We rent industrial robots to welding and packing shops for weeks at a time, and each unit is moved, knocked and set up again by a new crew.
We want a floor-standing six-axis industrial robot arm of our own, to run from the control cabinets that we already have.

1. It carries 6 kg with the tool face 1.42 m from the base axis. The load's centre may lie 100 mm ahead of the tool face and 50 mm off its axis.
2. Customers' tools fit ISO 9409-1-40-4-M6.
3. It works through at least 300° round its base. Joint speeds, from base to tool, are 150, 160, 170, 400, 375 and 520°/s.
4. It returns to a taught point within ±0.1 mm.
5. It stands on four M16 floor anchors, 400 × 600 mm apart. Everything above the floor weighs 230 kg at most, so that a workshop crane can move it.
6. The cabinets give 200 V three-phase, 2.5 kW in all, 24 V for brakes and 5 V for encoders. Their two 28 mm conduits, one for power and one for signals, end in size 10B rectangular connectors. A crew must not be able to swap them.
7. It works indoors among grinding dust and splashes, to IP54.
8. If the base overruns, its end stop holds the drive's full torque. A harder blow may cost us a cheap part, but no large one.
9. The main cabling can be changed on site without opening a joint, and every axis can be set to zero again there.
10. It keeps its joint positions through 12 months unplugged in store.
11. We need 300 a year, at a production cost of no more than €12,000 each without the cabinet.

The designer's answer:

**What the load asks of each joint**

1. The worst static case is the arm stretched out level. I estimate the upper arm at 27 kg, the elbow with its drives at 23, the forearm at 8 and the wrist at 2.
   - J2: (27 × 0.26 + 23 × 0.55 + 8 × 0.95 + 2 × 1.3 + 6 × 1.48) × 9.81 = 380 N m.
   - J3: about 110 N m.
   - J5: 6 × 9.81 × 0.21, and a little for the wrist itself, is 13 N m. J4 sees the same with the wrist bent sideways.
   - J6: 6 × 9.81 × 0.05 = 3 N m.

2. The links are 140 mm forward to the shoulder, 520 to the elbow, then 110 up and 742 along to the wrist centre, and 105 to the tool face. Stretched out, the wrist centre is at 140 + 520 + 750 = 1,410 mm and the tool face at 1,515.

**Where the motors go**

3. The J3 motor sits on the elbow. A parallel linkage would bring motor and reducer down to the shoulder, but 9.5 kg at 0.52 m costs J2 only 48 N m. The linkage would add bearings and limit the folding.

4. The J5 motor lies in the wrist fork and the J6 motor in the wrist body. Driving both from the elbow needs nested shafts and bevel gears down the forearm. Each motor weighs only 0.56 kg, and here it can be changed without taking the forearm off.

**Drives**

| Axis | Motor × ratio × efficiency | Rated at joint | Static need |
|---|---|---|---|
| J1, J2 | 5 × 121 × 0.8 = 484 N m | 412 | 380 at J2 |
| J3 | 2.4 × 107.67 × 0.8 = 207 | 200 | 110 |
| J4 | 0.64 × 1.6 × 50 × 0.75 = 38 | 25 | 13 |
| J5 | 0.32 × 80 × 0.7 = 18 | 16 | 13 |
| J6 | 0.32 × 50 × 0.7 = 11 | 7 | 3 |

5. J1 to J3 have cycloidal reducers, whose main bearings are also the joint bearings. J4 to J6 have strain-wave units. An ordinary planetary gearhead with 3 arcminutes of play would let the tool wander 1.2 mm at 1.42 m. J1 and J2 use the same type of reducer and the same size of motor, which helps the cost.

6. J1's motor lifts no weight. About 44 kg m² of stretched arm and load reaches 150°/s in 44 × 2.62 / 412 = 0.28 s at rated torque, before the motor's own rotor is counted.

7. Friction carries the torque at the output faces. Six M12 on J1 and J2 hold 70 kN × 0.317 m × 0.12 = 2,660 N m against a peak of 1,029. Ten M8 on J3 hold 30 × 0.330 × 0.12 = 1,190 N m against 600. Each spigot centres its joint, and one dowel in a radial slot clocks it without fighting the spigot.

8. The hollow J4 unit gets its own crossed roller bearing, 55 × 120 × 15. Even J3's full peak gives 2 × 600 / 0.085 = 14 kN on it, against 29.5 kN static. A shim ground for each arm keeps thrust off both bearings.

**Iron below the elbow, aluminium from there on**

9. Base, turret and upper arm are ductile iron. An aluminium upper arm would weigh less than half, but would bend some 2.4 times as much in the same shape.

10. Elbow, forearm tube, fork and wrist body are A356. In iron, the elbow casting and the tube, about 4 and 1.6 kg, would weigh 15 together and take J2 to about 435 N m, over its 412.

11. All these are sand castings. At 300 a year a €40,000 die for one piece would add €133 to each arm in its first year. Sand asks for 1° of draft and 3 mm of stock on machined faces.

**Standing on the customer's anchors**

12. The foot is 280 mm square, so it can't reach anchors at 400 × 600. A cast foot of that size would be heavy and awkward to mould. A 450 × 760 × 20 steel plate takes the anchors, and four M16 bolts hold the base to it. The turret has two M10 lifting lugs.

**The end of the base's travel**

13. An S355 dog hangs from the turret and meets a rib on the base at ±171°. The reducer's peak puts 1,029 / 0.149 = 6.9 kN on its nose, 13 × 24 mm in section. The rib's draft puts the contact at the nose's tip, 31 mm below its fillet. That gives 6,900 × 31 / 676 = 316 MPa, under the yield of 345 at this thickness. A full-speed blow bends the dog, which two M10 screws and two slip-fit dowel holes let a crew replace.

**Cables that a crew can change**

14. One loom runs from the connector panel to the elbow. Inside the base it lies in a fold that rolls on slide film as J1 turns. A slip ring would cost more and wear.

15. Both harness clamps are reached through the panel's window, the upper one at J1 = -112.5°. The loom is then drawn out through the turret's side box.

16. Four 4.5 mm leads pass through the J4 unit in an acetal liner and twist along the forearm. The J6 leads enter the wrist along the J5 axis.

17. One cabinet connector has pins and the other sleeves, and both are coded. On the J1 to J3 motors, power and encoder plugs have different threads.

**Bought parts**

- Six servo motors with brakes and multi-turn encoders, six reducers, two belts with pulleys, bearings and seals.
- Connectors, conduit, clamps, grease fittings and standard screws.
- The J4 motor must reach 5,330 rev/min and the J5 motor 5,000.

**Making**

- Sand cast and machined: base, turret, upper arm, elbow, tube, fork, wrist body and cast covers.
- Turned from C45: roll ring, transition flange, trunnion, tool flange.
- Milled: seal plate, J4 bracket, J6 mount and clamp hanger from 6061; stop dog from S355.
- Laser-cut: floor plate, sheet covers, brackets, gaskets and shim.
- Turned from acetal: cable liner.

**Assembly and service**

1. On trestles, bolt the base to the floor plate. Lower on the turret with its J1 reducer and stop dog, and drive the output screws from below through the plate's Ø136 hole. Anchor the plate.
2. Fit the J1 motor, the J2 reducer and motor, then the upper arm.
3. Build the elbow aside and bolt it on. The J4 gap is gauged and the shim ground before the transition flange goes in.
4. Build fork, wrist and tube aside, and screw them to the transition flange.
5. Draw in the loom, close the covers, grease the reducers and set the zeros with a gauge in the Ø3 holes beside each joint.

**Check against the brief**

1. Reach: met with the tool pointing outward, 1,515 mm. With the tool straight down it reaches 1,410, which is 10 short; if you need that, the forearm must grow by 10. Payload: to be tested, since J2's margin of 8 % rests on estimated masses. Weigh the parts and redo the sum first.
2. Tool face: met, four M6 on a 40 mm circle, a 25 mm recess and a 6 mm pin hole.
3. Travel: met, 340°. Speeds: to be tested, since they need the motors' top speeds.
4. Repeatability: to be tested.
5. Anchors: met, four 18 mm holes at 400 × 600. Mass: an estimated 202 kg with the plate, to be tested on the scales. The folded pose for lifting is also to be tested.
6. Cabinet: voltages and connector size met; whether your inserts fit ours is to be asked. The motors total 4.15 kW, so they can't all give full power at once on 2.5 kW. The duty's power must be summed, moves slowed where it is too high, and the result tested.
7. IP54: to be tested. The side box is open at the conduit's notch, so the loom's branch in it is sealed to IP67 and the box has a weep hole.
8. Base stop: not met yet. It holds 1,029 N m, but the motor's 21 A peak could give about 1,450, or 446 MPa against 345. The cabinet must limit the drive to 1,029, or the nose must grow from 13 to 16 mm. The full-speed blow also reaches the J2 and J3 bearings and is to be tested.
9. Zeros: each joint has its two Ø3 holes, but the gauge isn't in the model yet. Loom: its way out opens no joint, but the change itself is to be tested. The small motors' own leads are changed with the motors.
10. Stored position: a 2 Ah AA lithium cell at about 170 µA lasts 11,800 hours, or 16 months. To be tested. Cell and holder are still to be drawn.
11. Cost: not costed, so €12,000 isn't shown; drives and castings must be priced. Sand casting, one type of reducer for J1 and J2 and the laser-cut covers serve it.

Weak spots that stay open:
- J2's pad and lug catch the arm at low speed only. J3 has no hard stop, and contact comes 3° past its soft limits. Both need full-speed stops, or safety-rated limits in the cabinet.
- The tool flange's six M3 hold about 24 N m by friction against J6's peak of 23, with one dowel behind them. J6's torque must be limited further, or a second dowel added.
- Changing the J1 reducer means lifting the arm off its anchors.

design.py (build123d, millimetres) builds the pieces and their assembly, and ends with product, the parts list, where each made piece names the folder of its shop programs. Its other words: bodies: what moves as one, the first standing still; joins: how the copies of a body hold; joints: a tree, each at 0 in the pose drawn; flexible: thin and springy; couples: gears, screws, belts and cables; cables: drawn only; order: each copy with the way it comes from, and how far; show: about six seconds of the product at work; stands: false if it is held, hung or bolted down; mounted: what a wall, door or bench holds; hosted: borne by the machine named in part_of; in_place: wound, tied or threaded where it sits; yearly: how many are made in a year; spec: the ratings, loads, sizes and flows of such a product; drives: what moves each axis; tools: tool points with their payload; unit: two parts of one bought reducer or screw. Part 1 of 5:

FILE: design.py
"""Six-axis industrial robot arm: 6 kg at 1.42 m."""

import math
from collections import namedtuple
from functools import cache

from build123d import *


# ---------------------------------------------------------------- Axes
SHOULDER_X, SHOULDER_Z = 140, 505  # J2, from the middle of the foot's underside
ARM_L = 520  # J2 to J3
ELBOW_RISE = 110  # J3 to the forearm's axis
FOREARM_L = 742  # J3 to the wrist centre, along the forearm
FLANGE_L = 105  # wrist centre to the tool face

# ---------------------------------------------------------------- Shop sizes
DRAFT = 1  # degrees, on sand-cast walls
STOCK = 3  # on cast faces that are machined
SPOT = 2  # depth of a spot face in a casting
PRINT = 15  # how far a core stands out of its casting
LEAD_IN = 0.5  # chamfer at seats and spigots
RING_LEAD = (2, 30)  # length and angle of the lead-in of a seat that an O-ring enters
PLAY = 0.04  # off a spigot, in its H7 seat
SLOT_FLOAT = 0.5  # each way along its slot, for a dowel that only clocks
SHEET, BEND_R = 2, 2  # steel covers and brackets
GASKET, GASKET_SET = 1, 0.8  # as cut and as squeezed
DRILL_POINT, JIG_POINT = 140, 118  # degrees, on the mill and in the jig
CORD, GROOVE_DEPTH = 2, 1.55  # O-rings
ZERO_HOLE = (3, 5)  # a reamed hole on each side of a joint takes the two pins of the gauge that sets its zero
PITCH = {3: 0.5, 4: 0.7, 5: 0.8, 6: 1, 8: 1.25, 10: 1.5, 12: 1.75, 16: 2, 25: 1.5}
CLEAR = {3: 3.4, 4: 4.5, 5: 5.5, 6: 6.6, 8: 9, 10: 11, 12: 13.5, 16: 18}
HEAD = {3: (5.5, 2.5), 4: (7, 3), 5: (8.5, 4), 6: (10, 5), 8: (13, 6), 10: (16, 8), 12: (18, 10), 16: (24, 14)}  # ISO 4762: head, key
SUNK_HEAD = 2.24  # ISO 10642: head over thread
CENTRE = [(0, 0)]


def polar(d, count, first=0):
    return [(d / 2 * math.cos(a), d / 2 * math.sin(a)) for a in (math.radians(first + 360 * k / count) for k in range(count))]


def corners(u, v, at=(0, 0)):
    return [(at[0] + i * u, at[1] + k * v) for i, k in ((1, 1), (-1, 1), (-1, -1), (1, -1))]


# ---------------------------------------------------------------- Floor plate
PLATE_W, PLATE_L, PLATE_T = 450, 760, 20
PLATE_SLOTS, PLATE_SLOT_W = [(168, 55), (124, 30), (-165, 35), (-203, 35)], 18  # x and depth, at both ends
PLATE_HOLES = [(200, 180), (200, -180), (-200, 180), (-200, -180), (0, 328), (0, 342), (0, 356)]  # spare holes for fixtures
PLATE_BIG_HOLES = [(192, 152), (192, -15), (155, -155), (-170, 165), (150, 298), (-168, 310)]
ANCHORS = corners(200, 300)
PLATE_ACCESS_D = 136  # the driver reaches the J1 output screws through it

# ---------------------------------------------------------------- Base
FOOT, FOOT_T, FOOT_R = 280, 20, 20
FOOT_BOLTS = corners(120, 120)
FOOT_DOWELS = [(120, 80), (-120, -80)]  # the foot has a hole for the first and a slot for the second
FOOT_RELIEF, FOOT_RELIEF_H = 100, 3
FOOT_HOLLOW_D, FOOT_HOLLOW_H = 250, 6
BASE_PARTING = 10
DRUM_D, DRUM_H, DRUM_BLEND = 274, 223, 4
DRUM_WALL, DRUM_FLOOR = 8, 18
PEDESTAL_D, PEDESTAL_BORE, J1_OUTPUT_Z = 150, 132, 134
HUB_T, HUB_RECESS = 22, 4  # metal under the M12 output screws, and the spigot's depth
DRAINS = polar(210, 4)
BOX_BACK, BOX_W, BOX_H, BOX_WALL = -240, 150, 197, 8
BOX_WINDOW = (122, 30, 178)  # width, from and to
PANEL_SCREWS = [(y, z) for y in (-64, 0, 64) for z in (21, 187)] + [(y, z) for y in (-67, 67) for z in (49, 104, 159)]
PANEL_W, PANEL_Z, PANEL_T = 146, (12, 196), 3
SOCKETS = [(16, 104), (-40, 104)]  # power and signal
SOCKET_CUTOUT, SOCKET_SCREWS = (35, 65), corners(16, 41.5)  # size 10B rectangular connector
SOCKET_W, SOCKET_L, SOCKET_H, HOOD_H = 43, 74, 26, 60
INSERT, CODING_PIN = (26, 50, 8), (4, 12, (12, 31))  # the part of an insert that enters its mate; diameter, length and place
MODULE, MODULES = (30, 14.6, 28), [(0, -14.7), (0, 0), (0, 14.7)]  # contact modules that clip into a socket's frame
GLAND_AT, GLAND_THREAD = (-218, 172), (16, 1.5)  # x and z of the earth lead, on the cable side
EARTH_AT = (-97, 26)
V_RING = (258, 6.5, 8)  # seat, section and fitted height of the J1 seal
HARNESS = ((13, 10, -14), (10, -10, -30))  # power and signal bundle: diameter, place from a clamp's screw, and x in the turret's window
CLAMP, CLAMP_SINK, CLAMP_BITE = (38, 20, 11), 5, 0.6  # half of a harness clamp
CLAMP_ANGLE, CLAMP_SCREW_R = -150, 104  # the clamp on the drum's floor, within a hand's reach of the panel's window
FOLD_ANGLE = 24  # where the harness leaves the floor
FILM, FILM_ANGLES, FILM_R, FILM_Z = 0.5, (-140, 145), (84, 122), (26, 216)  # slide film on the drum's floor and wall
DRAIN_TUBE_D, DRAIN_THREAD, DRAIN_ELBOW, UNION_THREAD, UNION_AT, UNION_L = 8, (10, 1), (18, 24), (12, 1), (-46, 163), 22  # J1's grease outlet
STOP_ANGLE, STOP_WALL, STOP_RIB_TOP = 171, (-176, -169, 124, 223), 212  # J1 stop; the wall's x from and to, width and top, which is level with the rim
DOG_X, DOG_Z, DOG_FOOT, DOG_NOSE = 137, 252, (90, 24, 14), (13, 49, 24)  # width, height and thickness; the nose hangs so far under DOG_Z
DOG_SCREWS, DOG_DOWELS, DOG_SEAT = [(19, 0), (-19, 0)], [(36, 0), (-36, 0)], (10, 60)  # the seat's end radius and half length
DOG_REAMER = 12.05  # a slip fit on both dowels, which share the blow
J1_ZERO = (-25, 208, 240)  # angle, z on the drum and z on the ring
BATTERY_X, BATTERY_BOX, BATTERY_WALL = -207, (54, 134, 35), 4
BATTERY_SCREWS = [(-16, 56), (16, -56)]
BOARD, BOARD_SCREWS, BOARD_LIFT = (38, 88, 1.6), corners(14, 39), 6
CELL_AT, CELL_PEGS = (5, 28), [(11, 25.25), (-1, -21.25)]  # plus pin and pegs of the AA holder
BATTERY_LEAD = (-9, -54)

# ---------------------------------------------------------------- Turret
RING_D, RING_Z = 290, (226, 257)
J1_BOSS_D, J1_WELL_D = 196, 156
HOUSING_R, HOOD_WALL = 102, 9
HOOD_FOOT = (127, 372, 33)  # the small end of the hood's mouth
TURRET_Y = (-73, 120)
HOOD_SLANT = (445, 98)  # the rim leans in from this height, to this y at the top
TOWER_BACK, TOWER_FRONT, TOWER_Z, TOWER_EDGE = 58, 152, 253, 4
TOWER_SWEEP = [(143, 250), (190, 315), (275, 420)]  # radius and height of the front's rounding
CHEEK = [(4, 446, -38), (-53, 396, 12), (-110, 330, 12), (-122, 253, 0)]  # circles that its back edge runs round
BACK_CHEEK = [(-99, 253, 0), (-99, 362, 10), (-60, 405, 10), (42, 405, 38), (42, 490, 0), (90, 490, 0), (90, 253, 0)]
CHEEK_Y, CHEEK_POCKET_Y, BACK_CHEEK_Y = 86, 108, -60
CHEEK_POCKET = [(-110, 263, 6), (-110, 330, 6), (-53, 396, 6), (46, 396, 6), (46, 263, 6)]
LUG = [(70, 585, 0), (20, 585, 5), (20, 560, 8), (46, 540, 0), (90, 540, 0), (90, 585, 0)]
LUG_Y, LUG_T, LUG_EYE = (-60, 86), 26, (34, 585)
NAME_PAD, NAME_PAD_AT, NAME_PAD_H, NAME_PAD_HOLES = (132, 78), (-10, 322), 2, (51, 25)
WEDGE = [(104, 290, 3), (148, 290, 3), (154, 334, 3)]
ZERO_PAD = (30, -70, -46, 4)  # width, from y to y, height
SIDE_BOX = [(-101, 244, 6), (-101, 363, 10), (-63, 407, 10), (-11, 407, 10), (18, 367, 14), (86, 361, 10), (114, 342, 10), (114, 244, 6)]
SIDE_BOX_Y, SIDE_BOX_FLOOR = -146, -75
SIDE_BOX_WALL, SIDE_BOX_BOSS_D = 11, 18
SIDE_BOX_SCREWS = [(-58, 396), (34, 351), (103, 254), (-92, 254)]
CONDUIT_NOTCH = (52, 104, -98)  # from x to x, back to y
J2_STOP_LUG, J2_STOP_LUG_Y = [(100, 256, 3), (143, 256, 3), (143, 342, 3), (100, 342, 3)], -122
STOP_PAD, STOP_PAD_AT = (24, 46, 6), (-38, -114)
COLUMN_ROOM, COLUMN_WALL = [(69, 266, 8), (112, 266, 8), (152, 284, 0), (210, 440, 0), (69, 440, 0)], 13
RING_GROOVE = (100, 123, 245)  # radii and top
HARNESS_WINDOW, HARNESS_WINDOW_AT, GROMMET_Z = (64, 22), (-14, -110), (246, 256)  # it passes a contact module beside both bundles
TOP_CLAMP_ANGLE, TOP_CLAMP_R, TOP_CLAMP_Z = -67.5, 97, 174  # the clamp under the J1 boss; at J1 = -112.5 its screw looks out of the panel's window
HANGER_SCREWS, HANGER_TOP = [(26, 0), (38, 0)], 44  # above that screw
LEAD_HOLE, WEEP_AT = (-66, 292, 40), (-78, -132)
TURRET_JUNCTION, TURRET_JUNCTION_AT = (60, 44, 58), (-6, 298)
TURRET_EARTH_AT, LEAD_TIE_AT = (-34, 366), (-12, 327)  # x and z in the side box; y and z in the column
GREASE_Y, J3_PORT_Y = -6, 14

# ---------------------------------------------------------------- Upper arm, from J2
ARM_W, ARM_HUB_R, ARM_TOP_R, ARM_BLEND = 107, 92, 65, (80, 50)
ARM_RIB_Y, ARM_FACE_Y = -76, -141
ARM_SIDE = [(-105, -100), (-105, -62), (-141, 66), (-141, 348), (-98, 482), (-98, 600)]  # y and z of the cable side
ARM_EDGE = 5
ARM_BOSS_D, J2_OUTPUT_Y = 150, -79
ARM_TOP_Y, J3_OUTPUT_Y = -52, -55
ARM_RAMP_Z = 395
ARM_DISH_R, ARM_DISH_Y, ARM_SINK = 47, -82, 9
CHANNEL = [(41, -110, 0), (41, 72, 20), (20, 104, 20), (20, 368, 20), (41, 428, 40), (41, 505, 0)]  # one side of the cable channel
CHANNEL_FLOOR = [(-103, -120), (-103, 70), (-97, 100), (-97, 395), (-84, 478), (-84, 520)]
CHEVRONS, RIB_T = [(98, 92), (155, 136), (208, 192), (260, 260), (312, 328), (365, 384)], 8  # z at the middle and at the side
POCKET_X, POCKET_STEP, POCKET_Y = 45, 28, (-89, -122)
CONDUIT_D, CONDUIT_Y, HOLDERS = 28, -117, [(0, 155), (0, 312)]
ARM_COVER_W, ARM_COVER_SCREWS = 88, corners(33, 100, (0, 216))
ARM_COVER_BENDS, ARM_COVER_FLAPS, ARM_COVER_ANGLE = (66, 353), (48, 42), 15
ARM_COVER_NOTCH, ARM_COVER_EAR = (26, 12), 11  # half the mouth, radius at the root
ARM_EARTH_AT, ARM_ZERO_Z, J3_ZERO_Y = (-32, 64), 114, (-64, -5)

# ---------------------------------------------------------------- Elbow, from the forearm's axis above J3
BARREL_D, BARREL_X = 135, (-75, 124)
BARREL_BORE, BARREL_ROOM_X, BARREL_FLOOR, BARREL_FLOOR_END = 122, (-62, 110), -36, 66
BLOCK_R, BLOCK_TOP, BLOCK_Y = 71, -41, -40
MOTOR_PAD, SEAL_PLATE_T, SEAL_PLATE_SCREWS = 122, 10, [(-55, -60), (55, -60)]
SEAL = (110, 8, 102)  # lip seal 90 x 110 x 8, and the bore of its shoulder
SEAL_SPIGOT, SEAL_GROOVE = 5.5, (1.7, 2.6)  # the plate's spigot, and the start and width of its O-ring's groove
SIDE_PAD_Y, SIDE_PAD, SIDE_PAD_X, SIDE_WINDOW_H = 66, (194, 90), 24, 72
SIDE_COVER_H, SIDE_COVER_FACE, SIDE_COVER_RIM = 25, (188, 68), 8
SIDE_COVER_SCREWS = [(-86, -40.5), (0, -40.5), (86, -40.5), (-86, 40.5), (86, 40.5)]
CABLE_PAD_Y, CABLE_PAD, CABLE_PAD_AT, CABLE_WINDOW = -70, (88, 82), (6, 1), (48, 44)
CABLE_BOX, CABLE_BOX_AT, CABLE_BOX_H, CABLE_FLANGE_T = (88, 56), (0, -1), 68, 6
CABLE_BOX_SCREWS = corners(36, 34.5)
PLUG_PLATE, PLUG_PLATE_SCREWS = [(20, -48, 4), (26, -38, 4), (26, 30, 4)], [(-14, -43), (14, -43)]  # one side of the plate behind the rear cap, as y and z
PLUG_ROWS, PLUG_COLUMNS = {"J5": -30, "J6": -13, "J4": 4, "J3": 21}, (-13, 13)  # z of each motor's plugs; y of power and encoder
ELBOW_TIE_AT = (20, 0)  # on the barrel's floor; the wrist's leads twist from here to the fork
ELBOW_EARTH_AT = (-31.5, -12)  # on the cable pad, under its housing
DUCT, DUCT_AT, DUCT_SEAL_Z = (24, 26), (90, 2), (-70, -64)  # from the gusset into the barrel
J3_LEADS = ((84, 7), (92, 5))  # x in the duct and diameter of the power and encoder leads
TOP_BOSSES, TOP_BOSS_D, TOP_BOSS_Z = [(-42, 0), (88, 0)], 22, 71
GUSSET, GUSSET_Y = [(60, -50, 0), (60, -142, 0), (122, -64, 4), (122, -50, 0)], (-18, 24)
GUSSET_WINDOW = [(78, -71, 3), (78, -106, 3), (106, -71, 3)]
CAP_L, CAP_END_D, CAP_SPIGOT, CAP_WALL, CAP_SCREWS = 38, 112, 110, 5, polar(122, 2)

# ---------------------------------------------------------------- Forearm roll
ROLL_RING_L = 45
ROLL_WEB, ROLL_ROOM, ROLL_BORE, ROLL_SPIGOT, ROLL_SPIGOT_L = 5, 96, 124, 98, 8
ROLL_SCREWS, ROLL_SCREW_GRIP, ROLL_DOWEL = polar(110, 8, 33.75), 10, [(0, 55)]
Crossed = namedtuple("Crossed", "bore outside width pitch roller inner outer head sink")
J4_BEARING, J4_BEARING_Z = Crossed(55, 120, 15, 85, 6, polar(65, 8), polar(105, 8, 11.25), 9.5, 5.4), 24.5  # it carries the forearm's tilting moment
ROLL_PORT_X = 17
SPIGOT_L = 3
J4 = namedtuple("Hollow", "flange flange_t circle body depth output output_z bolts input input_z bore")(95, 8, 84, 74, 25.5, 62, 19, 46, 34, -31.5, 21)  # size 20
J4_PULLEY_SCREWS, J4_BRACKET_SCREWS = polar(27.5, 6), polar(86, 4, 45)[1:3]
J4_TEETH, J4_BELT_TEETH, J4_BELT_W, J4_CENTRES = (48, 30), 73, 9, 50.26  # HTD 3M
BRACKET_X, BRACKET_T = 72, 6
J4_TAKE_UP, NUT_BAR = (-3, 2), (60, 10, 5)  # the motor slides so far, to fit the belt and to tighten it
BRACKET_LEG = [(-17, 35), (-32.5, 35), (-40.5, 25.5), (-28.5, 25.5)]  # between the reducer and the elbow's bore
LINER = (20, 17, 33, 3, 82)  # tube, bore, flange, flange thickness and length
LINER_SCREWS = polar(27, 2, 90)
TRANSITION_D, TRANSITION_T, TRANSITION_SPIGOT, TRANSITION_WELL = 122, 5.5, 84, 9.5
SHIM = (54.5, 1.5)  # between the reducer's output and the transition flange; diameter and mean thickness
J4_DOWEL, TUBE_DOWEL = polar(J4.bolts, 1, 22.5), [(55, 0)]
TUBE_X, TUBE_D, TUBE_BORE, TUBE_SPIGOT = (169.5, 336), 66, 52, 62
TUBE_FLANGE_D, TUBE_FLANGE_T, TUBE_RIB_R = 125, (20, 18), 50
RIB_H = 30  # ribs, from their backs
TUBE_SCREWS = [p for first in (21, 45, 69) for p in polar(110, 4, first)]

# ---------------------------------------------------------------- Wrist fork and wrist
FORK_FLANGE_T, NECK_D, NECK_RIB_R = 25, 68, 59
FORK_R, FORK_Y, FORK_BACK = 42, 48, 492
FORK_GAP, FORK_THROAT = 37, 658
FORK_ROOM, FORK_WINDOW = (466, 650, 35, 30), (546, 644, 29)  # x from and to, half height, y of the belt-side wall; the windows' ends on the belt and lead sides, half height
PLUG_BRACKET, PLUG_BRACKET_SCREWS = (564, 543, -8, 24), [(556, 14), (556, -14)]  # x of the foot's end and of the leg, y of the tongue, half height
TONGUE, TONGUE_TIE_X = (478, 7), 485  # its end and half height; the cable tie's notches
FORK_PLUG_ROWS, FORK_PLUG_COLUMNS = {"J5": 12, "J6": -12}, (3, 21)  # z of each motor's plugs; y of power and encoder
WRIST_COVER_R, WRIST_COVER_FACE_R, WRIST_COVER_H, WRIST_COVER_RIM = 41, 28, 19, 6
WRIST_COVER_ROOM = (31.5, 26, 15.5)
WRIST_COVER_GRIP = 7.5  # metal under the screw heads; their counterbores stay clear of the cast inside
WRIST_COVER_SCREWS = [(-286, 0), (-172, 36), (-71, 36), (36, 0), (-71, -36), (-172, -36)]  # from J5
J5 = namedtuple("Flat", "flange flange_t seat circle body back cover cover_y output output_y bolts")(62, 3, 42, 56, 48, 48, 44, 53.5, 40, 28, 26)  # size 17
J5_DOWELS, J5_WASHER = polar(33, 2), (32, 1)
J5_TEETH, J5_BELT_TEETH, J5_BELT_W, J5_CENTRES, J5_PULLEY_Y = 24, 112, 6, 132, 54  # HTD 3M
J5_PLATE, J5_PLATE_Y, J5_PLATE_SCREWS, J5_HATCH = (82, 54, 5), 38, corners(32, 20), (52, 44)
TRUNNION = (55, 3, 38, 28, 21)  # flange, its thickness, pilot, shoulder, bore
TRUNNION_MOUTH = (34, 14)  # diameter and depth of the bell mouth that the J6 leads leave by
TRUNNION_SCREWS = polar(45, 4, 45)
BEARING, BEARING_Y = (25, 37, 7), -34  # 6805-2RS
BEARING_GRIP, BEARING_PLAY = 0.01, 0.01  # the inner ring is pressed on (k5); the outer one slides in its H7 seat
WRIST_W, WRIST_Y, WRIST_Z, WRIST_CROWN = 78, 35, (-48, 65), 13
WRIST_ROOM, WRIST_ROOM_Y, WRIST_WEB = (54, 50, 54), -2, 4
LEAD_D, LEAD_BEND = 4.5, 14  # a small motor's lead is six loose cores of 1.3 in a braided sleeve; its tightest fixed bend
LEAD_Y, MOTOR_TIE_Z = -58.5, 13  # the J6 leads under the cover, and their tie on the motor
LEAD_CLIP_AT, LEAD_CLIP_REACH = (654, -16), 8  # their clip; from it to the tie they twist, 130 degrees each way on 120 of length
J5_ZERO_Z, J6_ZERO_AT = 58, (26, -54)
MOUNT_T, MOUNT_SCREWS, MOUNT_DOWELS = 20, corners(32, 27), [(33, 0), (-33, 0)]
MOUNT_NOTCH = 36  # where the reducer's flange comes out at the sides
J6 = namedtuple("Cup", "flange flange_t circle pilot pilot_h body length output bolts")(73, 7, 65, 38, 3, 56, 28.5, 31, 17)  # size 14, inside
TOOL_FLANGE_D, TOOL_FLANGE_T, TOOL_RECESS = 54, 14.5, 1.5
TOOL_RIM, TOOL_PILOT, TOOL_CIRCLE = (50, 6.5), (25, 6.5), 40  # ISO 9409-1-40-4-M6

# ---------------------------------------------------------------- Bought drives
Cycloid = namedtuple("Cycloid", "output body flange circle screw nose front seat length bolt bolts dowels")
BIG = Cycloid(128, 160, 190, 175, 8, 9, 27, 51, 66, 12, corners(47, 26) + polar(102, 2), [(30, 0)])  # J1 and J2
SMALL = Cycloid(90, 113, 133, 123, 5, 20, 26, 40, 56, 8, corners(18, 26) + polar(56, 2, 90) + corners(36, 8), polar(45, 1))  # J3
CASE_SCREWS = 16
MOTOR_FACE, MOTOR_WALL, MOTOR_SEAT_D = 102, 14, 152  # from the reducer's output face
MOTOR_BOSS = (22, 10)  # inside the grease chamber; it keeps a motor screw's hole blind
Servo = namedtuple("Servo", "frame pilot pilot_h circle screw flange_t shaft shaft_l length socket")
J1_MOTOR = Servo(110, 95, 5, 130, 8, 12, 19, 50, 180, 86)
J2_MOTOR = J1_MOTOR._replace(socket=120)
J3_MOTOR = J1_MOTOR._replace(length=165, socket=105)
J4_MOTOR = Servo(60, 50, 3, 70, 5, 7, 14, 30, 110, 89)
WRIST_MOTOR = Servo(40, 30, 2.5, 46, 4, 5, 8, 25, 96, 75)
ENCODER_D, ENCODER_L, BRAKE_L = 69, 30, 48
POWER_SOCKET_R, ENCODER_SOCKET_R = 72, 50
PLUG_SHELLS, PLUG_PITCH = ((23, 16), (20, 13)), 1  # thread and insert of the power and of the encoder plugs; neither goes on the other's socket
PLUG_RISE, PLUG_REACH = 46, 42
DUST_CAP, DUST_CAP_AT = (28, 12), (32, 0, 17)  # it hangs on its cord beside each encoder plug
LEAD_CAP, LEAD_CAP_STEP = (6, 8, 10), 13  # height, width and length of the caps that a small motor's two leads come out of, and the step between them
LEAD_PLUG_W, LEAD_SOCKET, LEAD_PLUG = (9.9, 12.9), (6.9, -9, 8), (8.3, 15.5)  # 3 mm pitch, 6 and 8 poles; height and ends of the two halves, from their plate's back
LEAD_SOCKET_EAR, TIE = 1.9, (0.8, 2.5)  # what a socket's ears add to its cut-out, a side; thickness and width of a cable tie
BELT_PITCH, BELT_LAND, BELT_BACK = 3, 0.38, 0.8

# ---------------------------------------------------------------- Frames
BASE = Pos(0, 0, PLATE_T)
SHOULDER = BASE * Pos(SHOULDER_X, 0, SHOULDER_Z)
ELBOW = SHOULDER * Pos(0, 0, ARM_L + ELBOW_RISE)
WRIST = ELBOW * Pos(FOREARM_L, 0, 0)
J1_FACE = Plane((0, 0, J1_OUTPUT_Z), (-1, 0, 0), (0, 0, 1))  # a reducer's output face: z toward its motor, x toward the motor's plugs
J2_FACE = Plane((SHOULDER_X, J2_OUTPUT_Y, SHOULDER_Z), (0, 0, -1), (0, 1, 0))
J3_FACE = Plane((0, J3_OUTPUT_Y, -ELBOW_RISE), (0, 0, -1), (0, 1, 0))
ARM_J2_FACE = Plane((0, J2_OUTPUT_Y, 0), (0, 0, -1), (0, 1, 0))
ARM_J3_FACE = Plane((0, J3_OUTPUT_Y, ARM_L), (0, 0, -1), (0, 1, 0))
ROLL_FACE = Plane.YZ.offset(BARREL_X[1])
J4_SEAT = ROLL_FACE.offset(ROLL_WEB)
J4_MOTOR_FACE = Plane((BRACKET_X, J4_CENTRES, 0), (0, -1, 0), (-1, 0, 0))
J5_FACE = Plane((FOREARM_L, 0, 0), (1, 0, 0), (0, 1, 0))
J5_MOTOR_FACE = Plane((FOREARM_L - J5_CENTRES, J5_PLATE_Y, 0), (-1, 0, 0), (0, -1, 0))
J5_PLATE_FACE = Plane((FOREARM_L - J5_CENTRES, J5_PLATE_Y, 0), (1, 0, 0), (0, 1, 0))
J6_MOTOR_FACE = Plane((0, 0, WRIST_Z[0]), (0, -1, 0), (0, 0, 1))
J6_SEAT = Plane((0, 0, WRIST_Z[0] - MOUNT_T + J6.flange_t), (1, 0, 0), (0, 0, -1))
TOOL_FACE = Plane((0, 0, -FLANGE_L), (1, 0, 0), (0, 0, -1))
PANEL_FACE = Plane((BOX_BACK - GASKET_SET, 0, 0), (0, -1, 0), (-1, 0, 0))
DOG_FACE = Plane((DOG_X, 0, DOG_Z), (0, 1, 0), (1, 0, 0))
BATTERY_FACE = Plane((BATTERY_X, 0, BOX_H), (1, 0, 0), (0, 0, 1))
SIDE_FACE = Plane((SIDE_PAD_X, SIDE_PAD_Y, 0), (1, 0, 0), (0, 1, 0))
CABLE_FACE = Plane((CABLE_PAD_AT[0], CABLE_PAD_Y, CABLE_PAD_AT[1]), (1, 0, 0), (0, -1, 0))
PLUG_PLATE_FACE = Plane((BARREL_ROOM_X[0] + 1, 0, 0), (0, -1, 0), (-1, 0, 0))
PLUG_BRACKET_FACE = Plane((PLUG_BRACKET[1], 0, 0), (0, 0, 1), (-1, 0, 0))
CAP_FACE = Plane((BARREL_X[0], 0, 0), (0, 1, 0), (-1, 0, 0))
CHEEK_FACES = [Plane((FOREARM_L, way * FORK_Y, 0), (1, 0, 0), (0, way, 0)) for way in (1, -1)]


# ================================================================ Sketches and features
def outline(points):
    """A polygon through (u, v) or (u, v, corner radius)."""
    ends = []
    for before, here, after in zip(points[-1:] + points[:-1], points, points[1:] + points[:1]):
        p, r = Vector(*here[:2]), here[2] if len(here) > 2 else 0
        a, b = (Vector(*before[:2]) - p).normalized(), (Vector(*after[:2]) - p).normalized()
        half = math.acos(a.dot(b)) / 2
        ends.append((p + a * (r / math.tan(half)), p + (a + b).normalized() * (r / math.sin(half) - r), p + b * (r / math.tan(half))) if r else (p, None, p))
    return closed(ends)


def wrapped(circles):
    """The outline that a band takes anticlockwise round circles (u, v, r); it passes inside those with a negative r."""
    normals = [math.atan2(b[1] - a[1], b[0] - a[0]) - math.acos(max(-1, min(1, (a[2] - b[2]) / math.dist(a[:2], b[:2])))) for a, b in zip(circles, circles[1:] + circles[:1])]
    ends = []
    for (u, v, r), come, go in zip(circles, normals[-1:] + normals[:-1], normals):
        turn = (go - come) % math.tau if r > 0 else -((come - go) % math.tau)
        first, middle, last = (Vector(u + r * math.cos(come + turn * k), v + r * math.sin(come + turn * k)) for k in (0, 0.5, 1))
        ends.append((first, middle if r else None, last))
    return closed(ends)


def closed(ends):
    """A face from corners (start, middle of the arc or None, end), with straight lines between them."""
    edges = []
    for (first, middle, last), (following, _, _) in zip(ends, ends[1:] + ends[:1]):
        gap = (following - last).length > 1e-3
        if middle is not None:
            edges.append(Edge.make_three_point_arc(first, middle, last if gap else following))
        if gap:
            edges.append(Edge.make_line(last, following))
    face = Face(Wire(edges))
    return face if face.normal_at().Z > 0 else -face


def rounded(w, h, r, at=(0, 0)):
    return outline([(*p, r) for p in corners(w / 2, h / 2, at)])


def disc(d, at=(0, 0)):
    return Face(Wire.make_circle(d / 2, Plane((*at, 0))))


def stadium(u0, u1, r, v=0):
    return wrapped([(u0, v, r), (u1, v, r)])


def side(y):
    """The plane across y: u along x, v along z, facing the cable side."""
    return Plane.XZ.offset(-y)


def prism(face, plane, height):
    return Solid.extrude(plane * face, plane.z_dir * height)


def drawn(face, plane, height, edge=0, draft=DRAFT):
    """A cast prism that narrows away from the plane, with its far edge rounded."""
    way = plane.z_dir * math.copysign(1, height)
    solid = Solid.extrude_taper(plane * (face if height > 0 else -face), way * abs(height), draft)
    return solid.fillet(edge, solid.faces().sort_by(Axis((0, 0, 0), way))[-1].edges()) if edge else solid


def parted(face, plane, up, down, edge=0):
    """A cast prism that narrows both ways from its parting."""
    return drawn(face, plane, up, edge).fuse(drawn(face, plane, -down, edge))


def roofed(solid, parting, u0, u1):
    """The solid between u0 and u1 along the parting's x, with draft on both ends."""
    return solid & parted(outline([(u0, -1000), (u1, -1000), (u1, 1000), (u0, 1000)]), parting, 200, 200)


def turned(points, plane=Plane.XY):
    """A solid of revolution about the plane's normal, from (r, z) or (r, z, corner radius)."""
    return Solid.revolve(Plane.XZ * outline(points), 360, Axis.Z).transform_shape(plane.reverse_transform)


def rod(d, z0, z1, plane=Plane.XY, at=(0, 0)):
    return prism(disc(d, at), plane.offset(z0), z1 - z0)


def block(x0, x1, y0, y1, z0, z1):
    return Solid.make_box(abs(x1 - x0), abs(y1 - y0), abs(z1 - z0), Plane((min(x0, x1), min(y0, y1), min(z0, z1))))


def remove(*solids):
    add(list(solids), mode=Mode.SUBTRACT)


def spots(plane, height, way, at=CENTRE):
    """Places on a face at that height over the plane; their z points out of the metal, along the plane's normal (1) or against it (-1)."""
    return [Plane(plane.from_local_coords((u, v, height)), plane.x_dir, plane.z_dir * way).location for u, v in at]


def on_x(x, way, at=CENTRE):
    return spots(Plane.YZ, x, way, at)


def on_y(y, way, at=CENTRE):
    return spots(Plane.XZ, -y, -way, at)


def on_z(z, way, at=CENTRE):
    return spots(Plane.XY, z, way, at)


def on_round(r, angle, z):
    """A place on a cylinder about z; its own x points up."""
    return [Rot(0, 0, angle) * Plane((r, 0, z), (0, 0, 1), (1, 0, 0)).location]


def lean(height):
    """What the draft takes off a wall at that height over the parting."""
    return height * math.tan(math.radians(DRAFT))


# kind: drill, sunk (countersunk), ream, slot, flat (counterbore or spot face), seat (bored, with a lead-in), ring seat (with the longer lead-in), tap (blind) or tap through.
# A slot takes a dowel of diameter d, with PLAY across it; it lies along its place's x, toward the spigot or dowel that centres the piece.
# above: metal that stands over the mouth. fine: a pitch that isn't coarse. A sunk hole's d is its screw's.
Holes = namedtuple("Holes", "kind at d depth above fine point", defaults=[0, None, DRILL_POINT])


def lifted(holes, height):
    return [place * Pos(0, 0, height) for place in holes.at]


def floors(holes):
    return lifted(holes, -holes.depth)


def pitch_of(holes):
    return holes.fine or PITCH[holes.d]


def core_depth(holes):
    return holes.depth + 3 * pitch_of(holes)


def point_length(d, angle=DRILL_POINT):
    return d / 2 / math.tan(math.radians(angle / 2))


def slot_outline(holes):
    return stadium(-SLOT_FLOAT, SLOT_FLOAT, (holes.d + PLAY) / 2)


def drill(*groups):
    """Cuts groups of holes in the part that is being built."""
    tools = []
    for holes in groups:
        r, top = holes.d / 2, holes.above + 0.5
        profile = [(0, top), (r, top), (r, -holes.depth), (0, -holes.depth)]
        if holes.kind == "seat":
            profile[1:2] = [(r + LEAD_IN + top, top), (r, -LEAD_IN)] if not holes.above else [(r + LEAD_IN, top), (r + LEAD_IN, 0), (r, -LEAD_IN)]
        if holes.kind == "ring seat":
            profile[1:2] = [(r + (RING_LEAD[0] + top) * math.tan(math.radians(RING_LEAD[1])), top), (r, -RING_LEAD[0])]
        if holes.kind == "sunk":
            bore = CLEAR[holes.d] / 2
            profile[1:3] = [(SUNK_HEAD * r + top, top), (bore, bore - SUNK_HEAD * r), (bore, -holes.depth)]
        if holes.kind == "tap":
            core = r - pitch_of(holes) / 2
            profile[3:] = [(core, -holes.depth), (core, -core_depth(holes)), (0, -core_depth(holes) - point_length(2 * core))]
        if holes.kind == "ream":
            profile[3] = (0, -holes.depth - point_length(holes.d, holes.point))
        tool = prism(slot_outline(holes), Plane.XY.offset(-holes.depth), holes.depth + top) if holes.kind == "slot" else turned(profile)
        tools += [tool.moved(place) for place in holes.at]
    remove(*tools)


def threads(*groups):
    return [{"male": False, "d": h.d, "pitch": pitch_of(h), "from": list(p.position), "to": list((p * Pos(0, 0, -h.depth)).position)} for h in groups for p in h.at]


def zero_holes(at):
    return Holes("ream", at, *ZERO_HOLE, 0.5, point=JIG_POINT)


def motor_bolts(motor):
    return polar(motor.circle, 2 if motor.frame == 40 else 4, 45)


def case_bolts(unit):
    return polar(unit.circle, CASE_SCREWS, 180 / CASE_SCREWS)


def reducer_room(face, unit, mouth):
    """What the core leaves for a cycloidal reducer and its motor's pilot, from the mouth of the housing."""
    flange, body, pilot = (d / 2 - STOCK for d in (unit.flange + 2, unit.body, J1_MOTOR.pilot))
    front = [(flange - 2, mouth - PRINT), (flange, mouth), (flange, unit.seat - STOCK), (body, unit.seat - STOCK)] if mouth < unit.seat - STOCK else [(body - 2, mouth - PRINT), (body, mouth)]
    wall = MOTOR_FACE - MOTOR_WALL
    room = turned([(0, mouth - PRINT), *front, (body, wall, 3), (pilot, wall), (pilot, MOTOR_FACE + STOCK + 1), (pilot - 2, MOTOR_FACE + PRINT), (0, MOTOR_FACE + PRINT)], face)
    if unit is SMALL:  # its motor's screws lie outside the chamber
        return room
    return room.cut(*(prism(wrapped([(u, v, MOTOR_BOSS[0] / 2), (1.3 * u, 1.3 * v, MOTOR_BOSS[0] / 2)]), face.offset(wall + 1), -MOTOR_BOSS[1] - 1) for u, v in motor_bolts(J1_MOTOR)))


def reducer_seat(face, unit):
    """The case's pilot and its screws, and the motor's pilot."""
    return (Holes("ring seat", spots(face, unit.seat, -1), unit.body, unit.length + 2 - unit.seat),
            Holes("tap", spots(face, unit.seat, -1, case_bolts(unit)), unit.screw, 2.5 * unit.screw + (unit.screw % 2) / 2),
            Holes("flat", spots(face, MOTOR_FACE - MOTOR_WALL, -1), J1_MOTOR.pilot, MOTOR_WALL + STOCK + 1))


# ================================================================ Floor plate and base
PLATE_TAPS = Holes("tap through", on_z(PLATE_T, 1, FOOT_BOLTS), 16, PLATE_T)
PLATE_PINS = Holes("ream", on_z(PLATE_T, 1, FOOT_DOWELS), 10, 14)
PLATE_SPARES = [Holes("drill", on_z(PLATE_T, 1, at), d, PLATE_T) for at, d in ((PLATE_HOLES, 9), (PLATE_BIG_HOLES, 13.5))]


def plate_blank():
    with BuildSketch() as blank:
        add(rounded(PLATE_W, PLATE_L, 3))
        for x, depth in PLATE_SLOTS:
            with Locations((x, PLATE_L / 2), (x, -PLATE_L / 2)):
                SlotOverall(2 * depth, PLATE_SLOT_W, rotation=90, mode=Mode.SUBTRACT)
        with Locations(ANCHORS):
            Circle(CLEAR[16] / 2, mode=Mode.SUBTRACT)
        Circle(PLATE_ACCESS_D / 2, mode=Mode.SUBTRACT)
    return blank.face()


def make_floor_plate():
    with BuildPart() as plate:
        extrude(plate_blank(), PLATE_T, dir=(0, 0, 1))
        drill(PLATE_TAPS, PLATE_PINS, *PLATE_SPARES)
    return plate.part


PEDESTAL_TOP, BATTERY_SEAT_X = J1_OUTPUT_Z + HUB_RECESS, BATTERY_X + BATTERY_BOX[0] / 2 + 3
FOOT_HOLES = Holes("drill", on_z(0, -1, FOOT_BOLTS), CLEAR[16], FOOT_T)
FOOT_SPOTS = Holes("flat", on_z(FOOT_T, 1, FOOT_BOLTS), 34, SPOT)
FOOT_PIN = Holes("ream", on_z(0, -1, FOOT_DOWELS[:1]), 10, 12)
FOOT_SLOT = FOOT_PIN._replace(kind="slot", at=[Plane(FOOT_DOWELS[1], Vector(FOOT_DOWELS[0]) - Vector(FOOT_DOWELS[1]), (0, 0, -1)).location])
DRAIN_HOLES = Holes("drill", on_z(FOOT_HOLLOW_H, -1, DRAINS), 8.5, DRUM_FLOOR - FOOT_HOLLOW_H)
PEDESTAL_SEAT = Holes("seat", on_z(PEDESTAL_TOP, 1), BIG.output, HUB_RECESS)
PEDESTAL_HOLES = Holes("drill", spots(J1_FACE, 0, 1, BIG.bolts), CLEAR[12], HUB_T + SPOT)
PEDESTAL_SPOTS = Holes("flat", spots(J1_FACE, -HUB_T - SPOT, -1, BIG.bolts), 20, SPOT)
PEDESTAL_SLOT = Holes("slot", spots(J1_FACE, 0, 1, BIG.dowels), 8, 10)
OUTLET_SPOT = PEDESTAL_SPOTS._replace(at=spots(J1_FACE, -HUB_T - SPOT, -1))
OUTLET_TAP = Holes("tap through", spots(J1_FACE, 0, 1), DRAIN_THREAD[0], HUB_T, fine=DRAIN_THREAD[1])
DRAIN_TUBE_Z = J1_OUTPUT_Z - HUB_T - DRAIN_ELBOW[0]
DRAIN_TUBE_HOLE = Holes("drill", on_round(PEDESTAL_D / 2, 180, DRAIN_TUBE_Z), DRAIN_TUBE_D + 0.5, (PEDESTAL_D - PEDESTAL_BORE) / 2 + 1, 1)
V_RING_Z = RING_Z[0] - V_RING[2]
V_RING_SEAT = Holes("seat", on_z(DRUM_H, 1), V_RING[0], DRUM_H - V_RING_Z)
BASE_ZERO = zero_holes(on_round(DRUM_D / 2 - lean(J1_ZERO[1] - BASE_PARTING), *J1_ZERO[:2]))
PANEL_TAPS = Holes("tap", on_x(BOX_BACK, -1, PANEL_SCREWS), 5, 10)
BATTERY_TAPS = Holes("tap through", spots(BATTERY_FACE, 0, 1, BATTERY_SCREWS), 4, BOX_WALL)
BOARD_TAPS = Holes("tap through", spots(BATTERY_FACE, 0, 1, BOARD_SCREWS), 3, BOX_WALL)
BATTERY_HOLE = Holes("drill", spots(BATTERY_FACE, 0, 1, [BATTERY_LEAD]), 12, BOX_WALL)
GLAND_FACE = Pos(0, -BOX_W / 2, BASE_PARTING) * Rot(90 - DRAFT, 0, 0)
GLAND_TAP = Holes("tap through", [GLAND_FACE * Pos(GLAND_AT[0], GLAND_AT[1] - BASE_PARTING)], GLAND_THREAD[0], 10, fine=GLAND_THREAD[1])
EARTH_TAP = Holes("tap through", on_z(DRUM_FLOOR, 1, [EARTH_AT]), 5, DRUM_FLOOR - FOOT_HOLLOW_H)
CLAMP_TAP = Holes("tap through", on_z(DRUM_FLOOR, 1, polar(2 * CLAMP_SCREW_R, 1, CLAMP_ANGLE)), 5, DRUM_FLOOR - FOOT_HOLLOW_H)


def stop_rib():
    """It lies low on the box's roof, between drum and wall; the tip of the dog's nose meets either flank square."""
    ends = [(Rot(0, 0, way * STOP_ANGLE) * Pos(r, way * DOG_NOSE[0] / 2)).position for way, r in ((1, DRUM_D / 2 - DRUM_WALL), (1, 2 - STOP_WALL[1]), (-1, 2 - STOP_WALL[1]), (-1, DRUM_D / 2 - DRUM_WALL))]
    return drawn(outline([(p.X, p.Y) for p in ends]), Plane.XY.offset(BOX_H), STOP_RIB_TOP - BOX_H)


@cache
def base_body():
    parting = Plane.XY.offset(BASE_PARTING)
    with BuildPart() as body:
        foot = rounded(FOOT, FOOT, FOOT_R)
        add([drawn(foot, parting, FOOT_T - BASE_PARTING, 2), drawn(foot, parting, -BASE_PARTING - STOCK)])
        root, far = DRUM_D / 2 - lean(FOOT_T - BASE_PARTING), DRUM_D / 2 + DRUM_BLEND
        rim = DRUM_D / 2 - lean(DRUM_H + STOCK - BASE_PARTING)
        add(turned([(0, FOOT_T - 3), (far, FOOT_T - 3), (far, FOOT_T), (root, FOOT_T, DRUM_BLEND), (rim, DRUM_H + STOCK), (0, DRUM_H + STOCK)]) & drawn(foot, parting, DRUM_H).fuse(rod(2 * root, FOOT_T, 2 * DRUM_H)))
        box = outline([(BOX_BACK - PRINT, -BOX_W / 2, 6), (-90, -BOX_W / 2, 6), (-90, BOX_W / 2, 6), (BOX_BACK - PRINT, BOX_W / 2, 6)])
        add(drawn(box, parting, BOX_H + STOCK - BASE_PARTING))
        x0, x1, w, top = STOP_WALL
        add(drawn(rounded(x1 - x0, w, 3, ((x0 + x1) / 2, 0)), Plane.XY.offset(BOX_H), top - BOX_H, 2))
        add(stop_rib())
        under = Plane.XY.offset(-STOCK)
        remove(drawn(disc(FOOT_HOLLOW_D), under, STOCK + FOOT_HOLLOW_H, draft=10))
        for size in ((FOOT_RELIEF, 2 * FOOT), (2 * FOOT, FOOT_RELIEF)):
            remove(drawn(rounded(*size, 0), under, STOCK + FOOT_RELIEF_H, draft=10))
    return body.part


@cache
def base_room():
    inner, top = DRUM_D / 2 - DRUM_WALL, DRUM_H + STOCK + PRINT
    narrow = inner - lean(top - DRUM_FLOOR)
    with BuildPart() as room:
        add(turned([(0, top), (narrow, top), (inner, DRUM_FLOOR, 6), (PEDESTAL_D / 2 + 2, DRUM_FLOOR, 6), (PEDESTAL_D / 2, PEDESTAL_TOP + STOCK), (0, PEDESTAL_TOP + STOCK)]))
        half = BOX_W / 2 - BOX_WALL - 2
        add(prism(outline([(-half, DRUM_FLOOR + 2, 5), (half, DRUM_FLOOR + 2, 5), (half - 2, BOX_H - BOX_WALL, 5), (2 - half, BOX_H - BOX_WALL, 5)]), Plane.YZ.offset(BOX_BACK + 14), -BOX_BACK - 14 - 105))
        w, low, high = BOX_WINDOW
        add(prism(rounded(w, high - low, 5, (0, (low + high) / 2)), Plane.YZ.offset(BOX_BACK - STOCK - 1), STOCK + 16))
        add(block(BOX_BACK - 2 * PRINT, BOX_BACK - STOCK, -BOX_W, BOX_W, 0, top))
        under = J1_OUTPUT_Z - HUB_T - SPOT
        add(turned([(0, -PRINT), (PEDESTAL_BORE / 2 + 1, -PRINT), (PEDESTAL_BORE / 2 + 2.5, BASE_PARTING), (PEDESTAL_BORE / 2, under, 2), (0, under)]))
    return room.part


def make_base():
    with BuildPart() as base:
        add(base_body())
        remove(base_room())
        remove(block(-FOOT, FOOT, -FOOT, FOOT, -10, 0), rod(DRUM_D + 2, DRUM_H, DRUM_H + 10))  # foot and rim
        remove(block(BOX_BACK - 10, BOX_BACK, -BOX_W, BOX_W, 0, BOX_H + 10))  # seat of the panel's gasket
        remove(block(BOX_BACK - 1, BATTERY_SEAT_X, -BOX_W, BOX_W, BOX_H, BOX_H + 10))  # seat of the battery cover
        remove(rod(PEDESTAL_D + 2, PEDESTAL_TOP, PEDESTAL_TOP + 10))
        r = V_RING[0] / 2
        remove(turned([(r, V_RING_Z), (DRUM_D / 2, V_RING_Z), (DRUM_D / 2, DRUM_H), (r - LEAD_IN, DRUM_H), (r, DRUM_H - LEAD_IN)]))  # seat of the V-ring
        drill(OUTLET_SPOT, FOOT_HOLES, FOOT_SPOTS, FOOT_PIN, FOOT_SLOT, DRAIN_HOLES, PEDESTAL_SEAT, PEDESTAL_HOLES, PEDESTAL_SPOTS, PEDESTAL_SLOT)
        drill(PANEL_TAPS, BATTERY_TAPS, BOARD_TAPS, BATTERY_HOLE, GLAND_TAP, EARTH_TAP, CLAMP_TAP, OUTLET_TAP, DRAIN_TUBE_HOLE, BASE_ZERO)
    return base.part


def panel_blank(gasket=False):
    w, low, high = BOX_WINDOW
    with BuildSketch() as blank:
        add(rounded(PANEL_W, PANEL_Z[1] - PANEL_Z[0], 4, (0, sum(PANEL_Z) / 2)))
        remove(*(disc(CLEAR[5], p) for p in PANEL_SCREWS))
        if gasket:
            remove(rounded(w, high - low, 5, (0, (low + high) / 2)))
        else:
            remove(disc(UNION_THREAD[0] + 0.5, UNION_AT))
            for at in SOCKETS:
                remove(rounded(*SOCKET_CUTOUT, 3, at), *(disc(CLEAR[4], (at[0] + u, at[1] + v)) for u, v in SOCKET_SCREWS))
    return blank.face()

def flat_piece(blank, thickness):
    with BuildPart() as piece:
        extrude(blank, thickness, dir=(0, 0, 1))
    return piece.part


def make_connector_panel():
    return flat_piece(panel_blank(), PANEL_T)


def make_panel_gasket():
    return flat_piece(panel_blank(gasket=True), GASKET)


def cover_part(body, room, *holes):
    """A cast cover, faced at its rim on z = 0."""
    with BuildPart() as cover:
        add(body)
        remove(room)
        split(bisect_by=Plane.XY)
        drill(*holes)
    return cover.part


UNDER_RIM = Plane.XY.offset(-STOCK)
BATTERY_HOLES = Holes("drill", on_z(0, -1, BATTERY_SCREWS), CLEAR[4], BATTERY_BOX[2])
BATTERY_SINKS = Holes("flat", on_z(BATTERY_BOX[2], 1, BATTERY_SCREWS), 8, 3)


def battery_cover_body():
    w, length, h = BATTERY_BOX
    return drawn(rounded(w, length, 5), UNDER_RIM, h + STOCK, 2)


def battery_cover_mouth():
    w, length, _ = BATTERY_BOX
    with BuildSketch() as inside:
        add(rounded(w - 2 * BATTERY_WALL, length - 2 * BATTERY_WALL, 3))
        for u, v in BATTERY_SCREWS:
            remove(rounded(24, 24, 6, (u + math.copysign(6, u), v + math.copysign(6, v))))
    return inside.face()


def battery_cover_room():
    return drawn(battery_cover_mouth(), UNDER_RIM, BATTERY_BOX[2] + STOCK - BATTERY_WALL, 2)


def make_battery_cover():
    return cover_part(battery_cover_body(), battery_cover_room(), BATTERY_HOLES, BATTERY_SINKS)


def battery_gasket_blank():
    with BuildSketch() as blank:
        add(rounded(*BATTERY_BOX[:2], 5))
        remove(battery_cover_mouth(), *(disc(CLEAR[4], p) for p in BATTERY_SCREWS))
    return blank.face()


def make_battery_gasket():
    return flat_piece(battery_gasket_blank(), GASKET)


def make_battery_board():
    with BuildPart() as board:
        extrude(rounded(*BOARD[:2], 0), BOARD[2])
        drill(Holes("drill", on_z(BOARD[2], 1, BOARD_SCREWS), 3.2, BOARD[2]), Holes("drill", on_z(BOARD[2], 1, CELL_PEGS), 2.6, BOARD[2]))
    return board.part


def floor_liner_blank():
    (inner, outer), (first, last) = FILM_R, FILM_ANGLES
    arcs = [tuple(Vector(*polar(2 * r, 1, angle)[0]) for angle in (first, (first + last) / 2, last)) for r in (outer, inner)]
    return closed([arcs[0], arcs[1][::-1]])


def make_floor_liner():
    """The harness rolls on it, and it closes three of the four holes in the floor."""
    return flat_piece(floor_liner_blank(), FILM)


DOG_HOLES = Holes("drill", on_z(DOG_FOOT[2], 1, DOG_SCREWS), CLEAR[10], DOG_FOOT[2])
DOG_PINS = Holes("ream", on_z(DOG_FOOT[2], 1, DOG_DOWELS), DOG_REAMER, DOG_FOOT[2] + 1)


def dog_outline():
    (w, h, _), (nose, drop, _) = DOG_FOOT, DOG_NOSE
    right = [(nose / 2, -drop, 1), (nose / 2, -h / 2, 5), (w / 2, -h / 2, 3), (w / 2, h / 2, 3)]
    return outline(right + [(-u, v, r) for u, v, r in right[::-1]])


def make_stop_dog():
    """Hangs from the front of the turret's ring."""
    nose, _, thickness = DOG_NOSE
    with BuildPart() as dog:
        extrude(dog_outline(), thickness, dir=(0, 0, 1))
        remove(*(block(way * nose / 2, way * DOG_FOOT[0], -50, 50, DOG_FOOT[2], thickness + 1) for way in (1, -1)))
        drill(DOG_HOLES, DOG_PINS)
    return dog.part


# ================================================================ Turret
J1_SEAT, J1_CASE_TAPS, J1_PILOT = reducer_seat(J1_FACE, BIG)
J2_SEAT, J2_CASE_TAPS, J2_PILOT = reducer_seat(J2_FACE, BIG)
J2_MOUTH = Holes("flat", on_y(TURRET_Y[0], -1, [(SHOULDER_X, SHOULDER_Z)]), BIG.flange + 2, J2_OUTPUT_Y + BIG.seat - TURRET_Y[0])
J1_MOTOR_SEAT, J2_MOTOR_SEAT = (Holes("flat", spots(face, MOTOR_FACE + STOCK, 1), MOTOR_SEAT_D, STOCK) for face in (J1_FACE, J2_FACE))
J1_MOTOR_TAPS, J2_MOTOR_TAPS = (Holes("tap", spots(face, MOTOR_FACE, 1, motor_bolts(J1_MOTOR)), 8, 15) for face in (J1_FACE, J2_FACE))
TURRET_EARTH_TAP = Holes("tap", on_y(SIDE_BOX_FLOOR, -1, [TURRET_EARTH_AT]), 5, 9)
SIDE_BOX_TAPS = Holes("tap", on_y(SIDE_BOX_Y, -1, SIDE_BOX_SCREWS), 5, 10)
JUNCTION_EARS = [(0, way * (TURRET_JUNCTION[1] / 2 + 7)) for way in (1, -1)]
JUNCTION_TAPS = Holes("tap", on_y(SIDE_BOX_FLOOR, -1, [(TURRET_JUNCTION_AT[0] + u, TURRET_JUNCTION_AT[1] + v) for u, v in JUNCTION_EARS]), 4, 10.5)
LUG_SEAT = (LUG[1][0], LUG_EYE[0] + 14, LUG_EYE[1] - SPOT)  # from x to x, and z; for eyebolts DIN 580 M10: collar 25, shank 17
LUG_TAPS = Holes("tap", on_z(LUG_SEAT[2], 1, [(LUG_EYE[0], y) for y in LUG_Y]), 10, 19)
DOG_TAPS = Holes("tap", spots(DOG_FACE, 0, 1, DOG_SCREWS), 10, 19)
TURRET_PINS = Holes("ream", spots(DOG_FACE, 0, 1, DOG_DOWELS), 12, 19, point=JIG_POINT)
DOG_SEAT_TOP, CLAMP_SEAT_TOP = DOG_Z + DOG_FOOT[1] / 2 + 1, TOP_CLAMP_Z + HANGER_TOP + 1
HANGER_FACE = Plane(on_round(TOP_CLAMP_R, TOP_CLAMP_ANGLE, TOP_CLAMP_Z)[0])
HANGER_TAPS = Holes("tap", spots(HANGER_FACE, 0, 1, HANGER_SCREWS), 5, 10.5)
WEEP_HOLE = Holes("drill", on_z(SIDE_BOX[0][1], -1, [WEEP_AT]), 5, SIDE_BOX_WALL + 4)
TURRET_ZEROS = zero_holes(on_round(RING_D / 2, *J1_ZERO[::2]) + on_z(SHOULDER_Z + HOUSING_R + ZERO_PAD[3], 1, [(SHOULDER_X, sum(ZERO_PAD[1:3]) / 2)]))
NAME_TAPS = Holes("tap through", on_y(TURRET_Y[1] + NAME_PAD_H, 1, corners(*NAME_PAD_HOLES, NAME_PAD_AT)), 6, TURRET_Y[1] + NAME_PAD_H - CHEEK_POCKET_Y)
SIDE_BOX_ROOT = BACK_CHEEK_Y - 4
# Grease goes in at a nipple on the motor's side of each reducer, through its gears and bearings, and out at a plug in the middle of its output.
J1_PORTS = on_z(J1_OUTPUT_Z + MOTOR_FACE, 1, [(-66, 0)])
J2_PORTS = on_x(SHOULDER_X + HOUSING_R, 1, [(GREASE_Y, SHOULDER_Z)])
J1_PORT_TAPS = Holes("tap through", J1_PORTS, 6, MOTOR_WALL, STOCK)
J2_PORT_TAPS = Holes("tap", J2_PORTS, 6, 8)
J2_PORT_BORES = Holes("drill", J2_PORTS, 5, 26)


def hood_outline(wall=0):
    return wrapped([(SHOULDER_X, SHOULDER_Z, HOUSING_R - HOOD_WALL + wall), (*HOOD_FOOT[:2], HOOD_FOOT[2] + wall)])


def tower_sweep(wall=0):
    """What is rounded off the tower's front, about J1."""
    first, middle, last = (Vector(r - wall, z) for r, z in TOWER_SWEEP)
    corner = Vector(last.X, first.Y)
    return Solid.revolve((Plane.XZ * closed([(first, middle, last), (corner, None, corner)])).rotate(Axis.Z, -60), 120, Axis.Z)


@cache
def turret_tower():
    """The shoulder housing with its hood and cheek, on a column that sweeps down into the ring."""
    blend, top = 30, SHOULDER_Z + HOUSING_R
    blend_z = SHOULDER_Z - math.sqrt((HOUSING_R + blend) ** 2 - (SHOULDER_X - TOWER_BACK + blend) ** 2)
    front = [(TOWER_FRONT, TOWER_Z, 0), (SHOULDER_X, SHOULDER_Z, HOUSING_R)]
    column = wrapped([*front, (TOWER_BACK - blend, blend_z, -blend), (TOWER_BACK, TOWER_Z, 0)])
    with BuildPart() as tower:
        add(drawn(wrapped(front + CHEEK), side(0), -TURRET_Y[1] - 1))
        remove(prism(outline([(TURRET_Y[1], 200, 0), (TURRET_Y[1], HOOD_SLANT[0], 200), (HOOD_SLANT[1], top + 1, 0), (150, top + 1, 0), (150, 200, 0)]), Plane.YZ.offset(-150), 450))
        rim = [f for f in tower.faces() if f.normal_at().Y > 0.9]
        fillet([e for f in rim for e in f.edges() if sum(e in g.edges() for g in rim) == 1 and e.center().Z > TOWER_Z + 1], TOWER_EDGE)
        split(bisect_by=side(CHEEK_Y), keep=Keep.BOTTOM)
        add([drawn(column, side(0), -TURRET_Y[0], 2), drawn(column, side(0), -CHEEK_Y)])
        remove(tower_sweep())
    return tower.part


@cache
def turret_body():
    with BuildPart() as body:
        add(turret_tower())
        add(turned([(0, RING_Z[0] - STOCK), (RING_D / 2, RING_Z[0] - STOCK, 2), (RING_D / 2, RING_Z[1], 4), (0, RING_Z[1])]))
        add(rod(J1_BOSS_D, BIG.seat - STOCK, MOTOR_FACE, J1_FACE))
        add(drawn(outline(BACK_CHEEK), side(BACK_CHEEK_Y), BACK_CHEEK_Y - TURRET_Y[0] - 1))
        add(drawn(outline(SIDE_BOX), side(SIDE_BOX_ROOT), SIDE_BOX_ROOT - SIDE_BOX_Y + STOCK))
        add(drawn(outline(J2_STOP_LUG), side(-20), -20 - J2_STOP_LUG_Y, 2))
        add(drawn(outline(WEDGE), side(20), 21 - TURRET_Y[1], 1.5))
        add(drawn(rounded(*NAME_PAD, 7, NAME_PAD_AT), side(TURRET_Y[1] - 1), -NAME_PAD_H - 1, draft=20))
        for y in LUG_Y:
            add(parted(outline(LUG), side(y), LUG_T / 2, LUG_T / 2, 2))
        w, y0, y1, h = ZERO_PAD
        add(drawn(rounded(w, 20, 3, (SHOULDER_X, SHOULDER_Z + HOUSING_R + h - 10)), side(y1), y1 - y0))
    return body.part


def side_box_room():
    with BuildSketch() as room:
        add(outline([(x, max(z, SIDE_BOX[0][1] + 3)) for x, z, _ in SIDE_BOX]))
        offset(amount=-SIDE_BOX_WALL)
        remove(*(disc(SIDE_BOX_BOSS_D, p) for p in SIDE_BOX_SCREWS))
    return room.face()
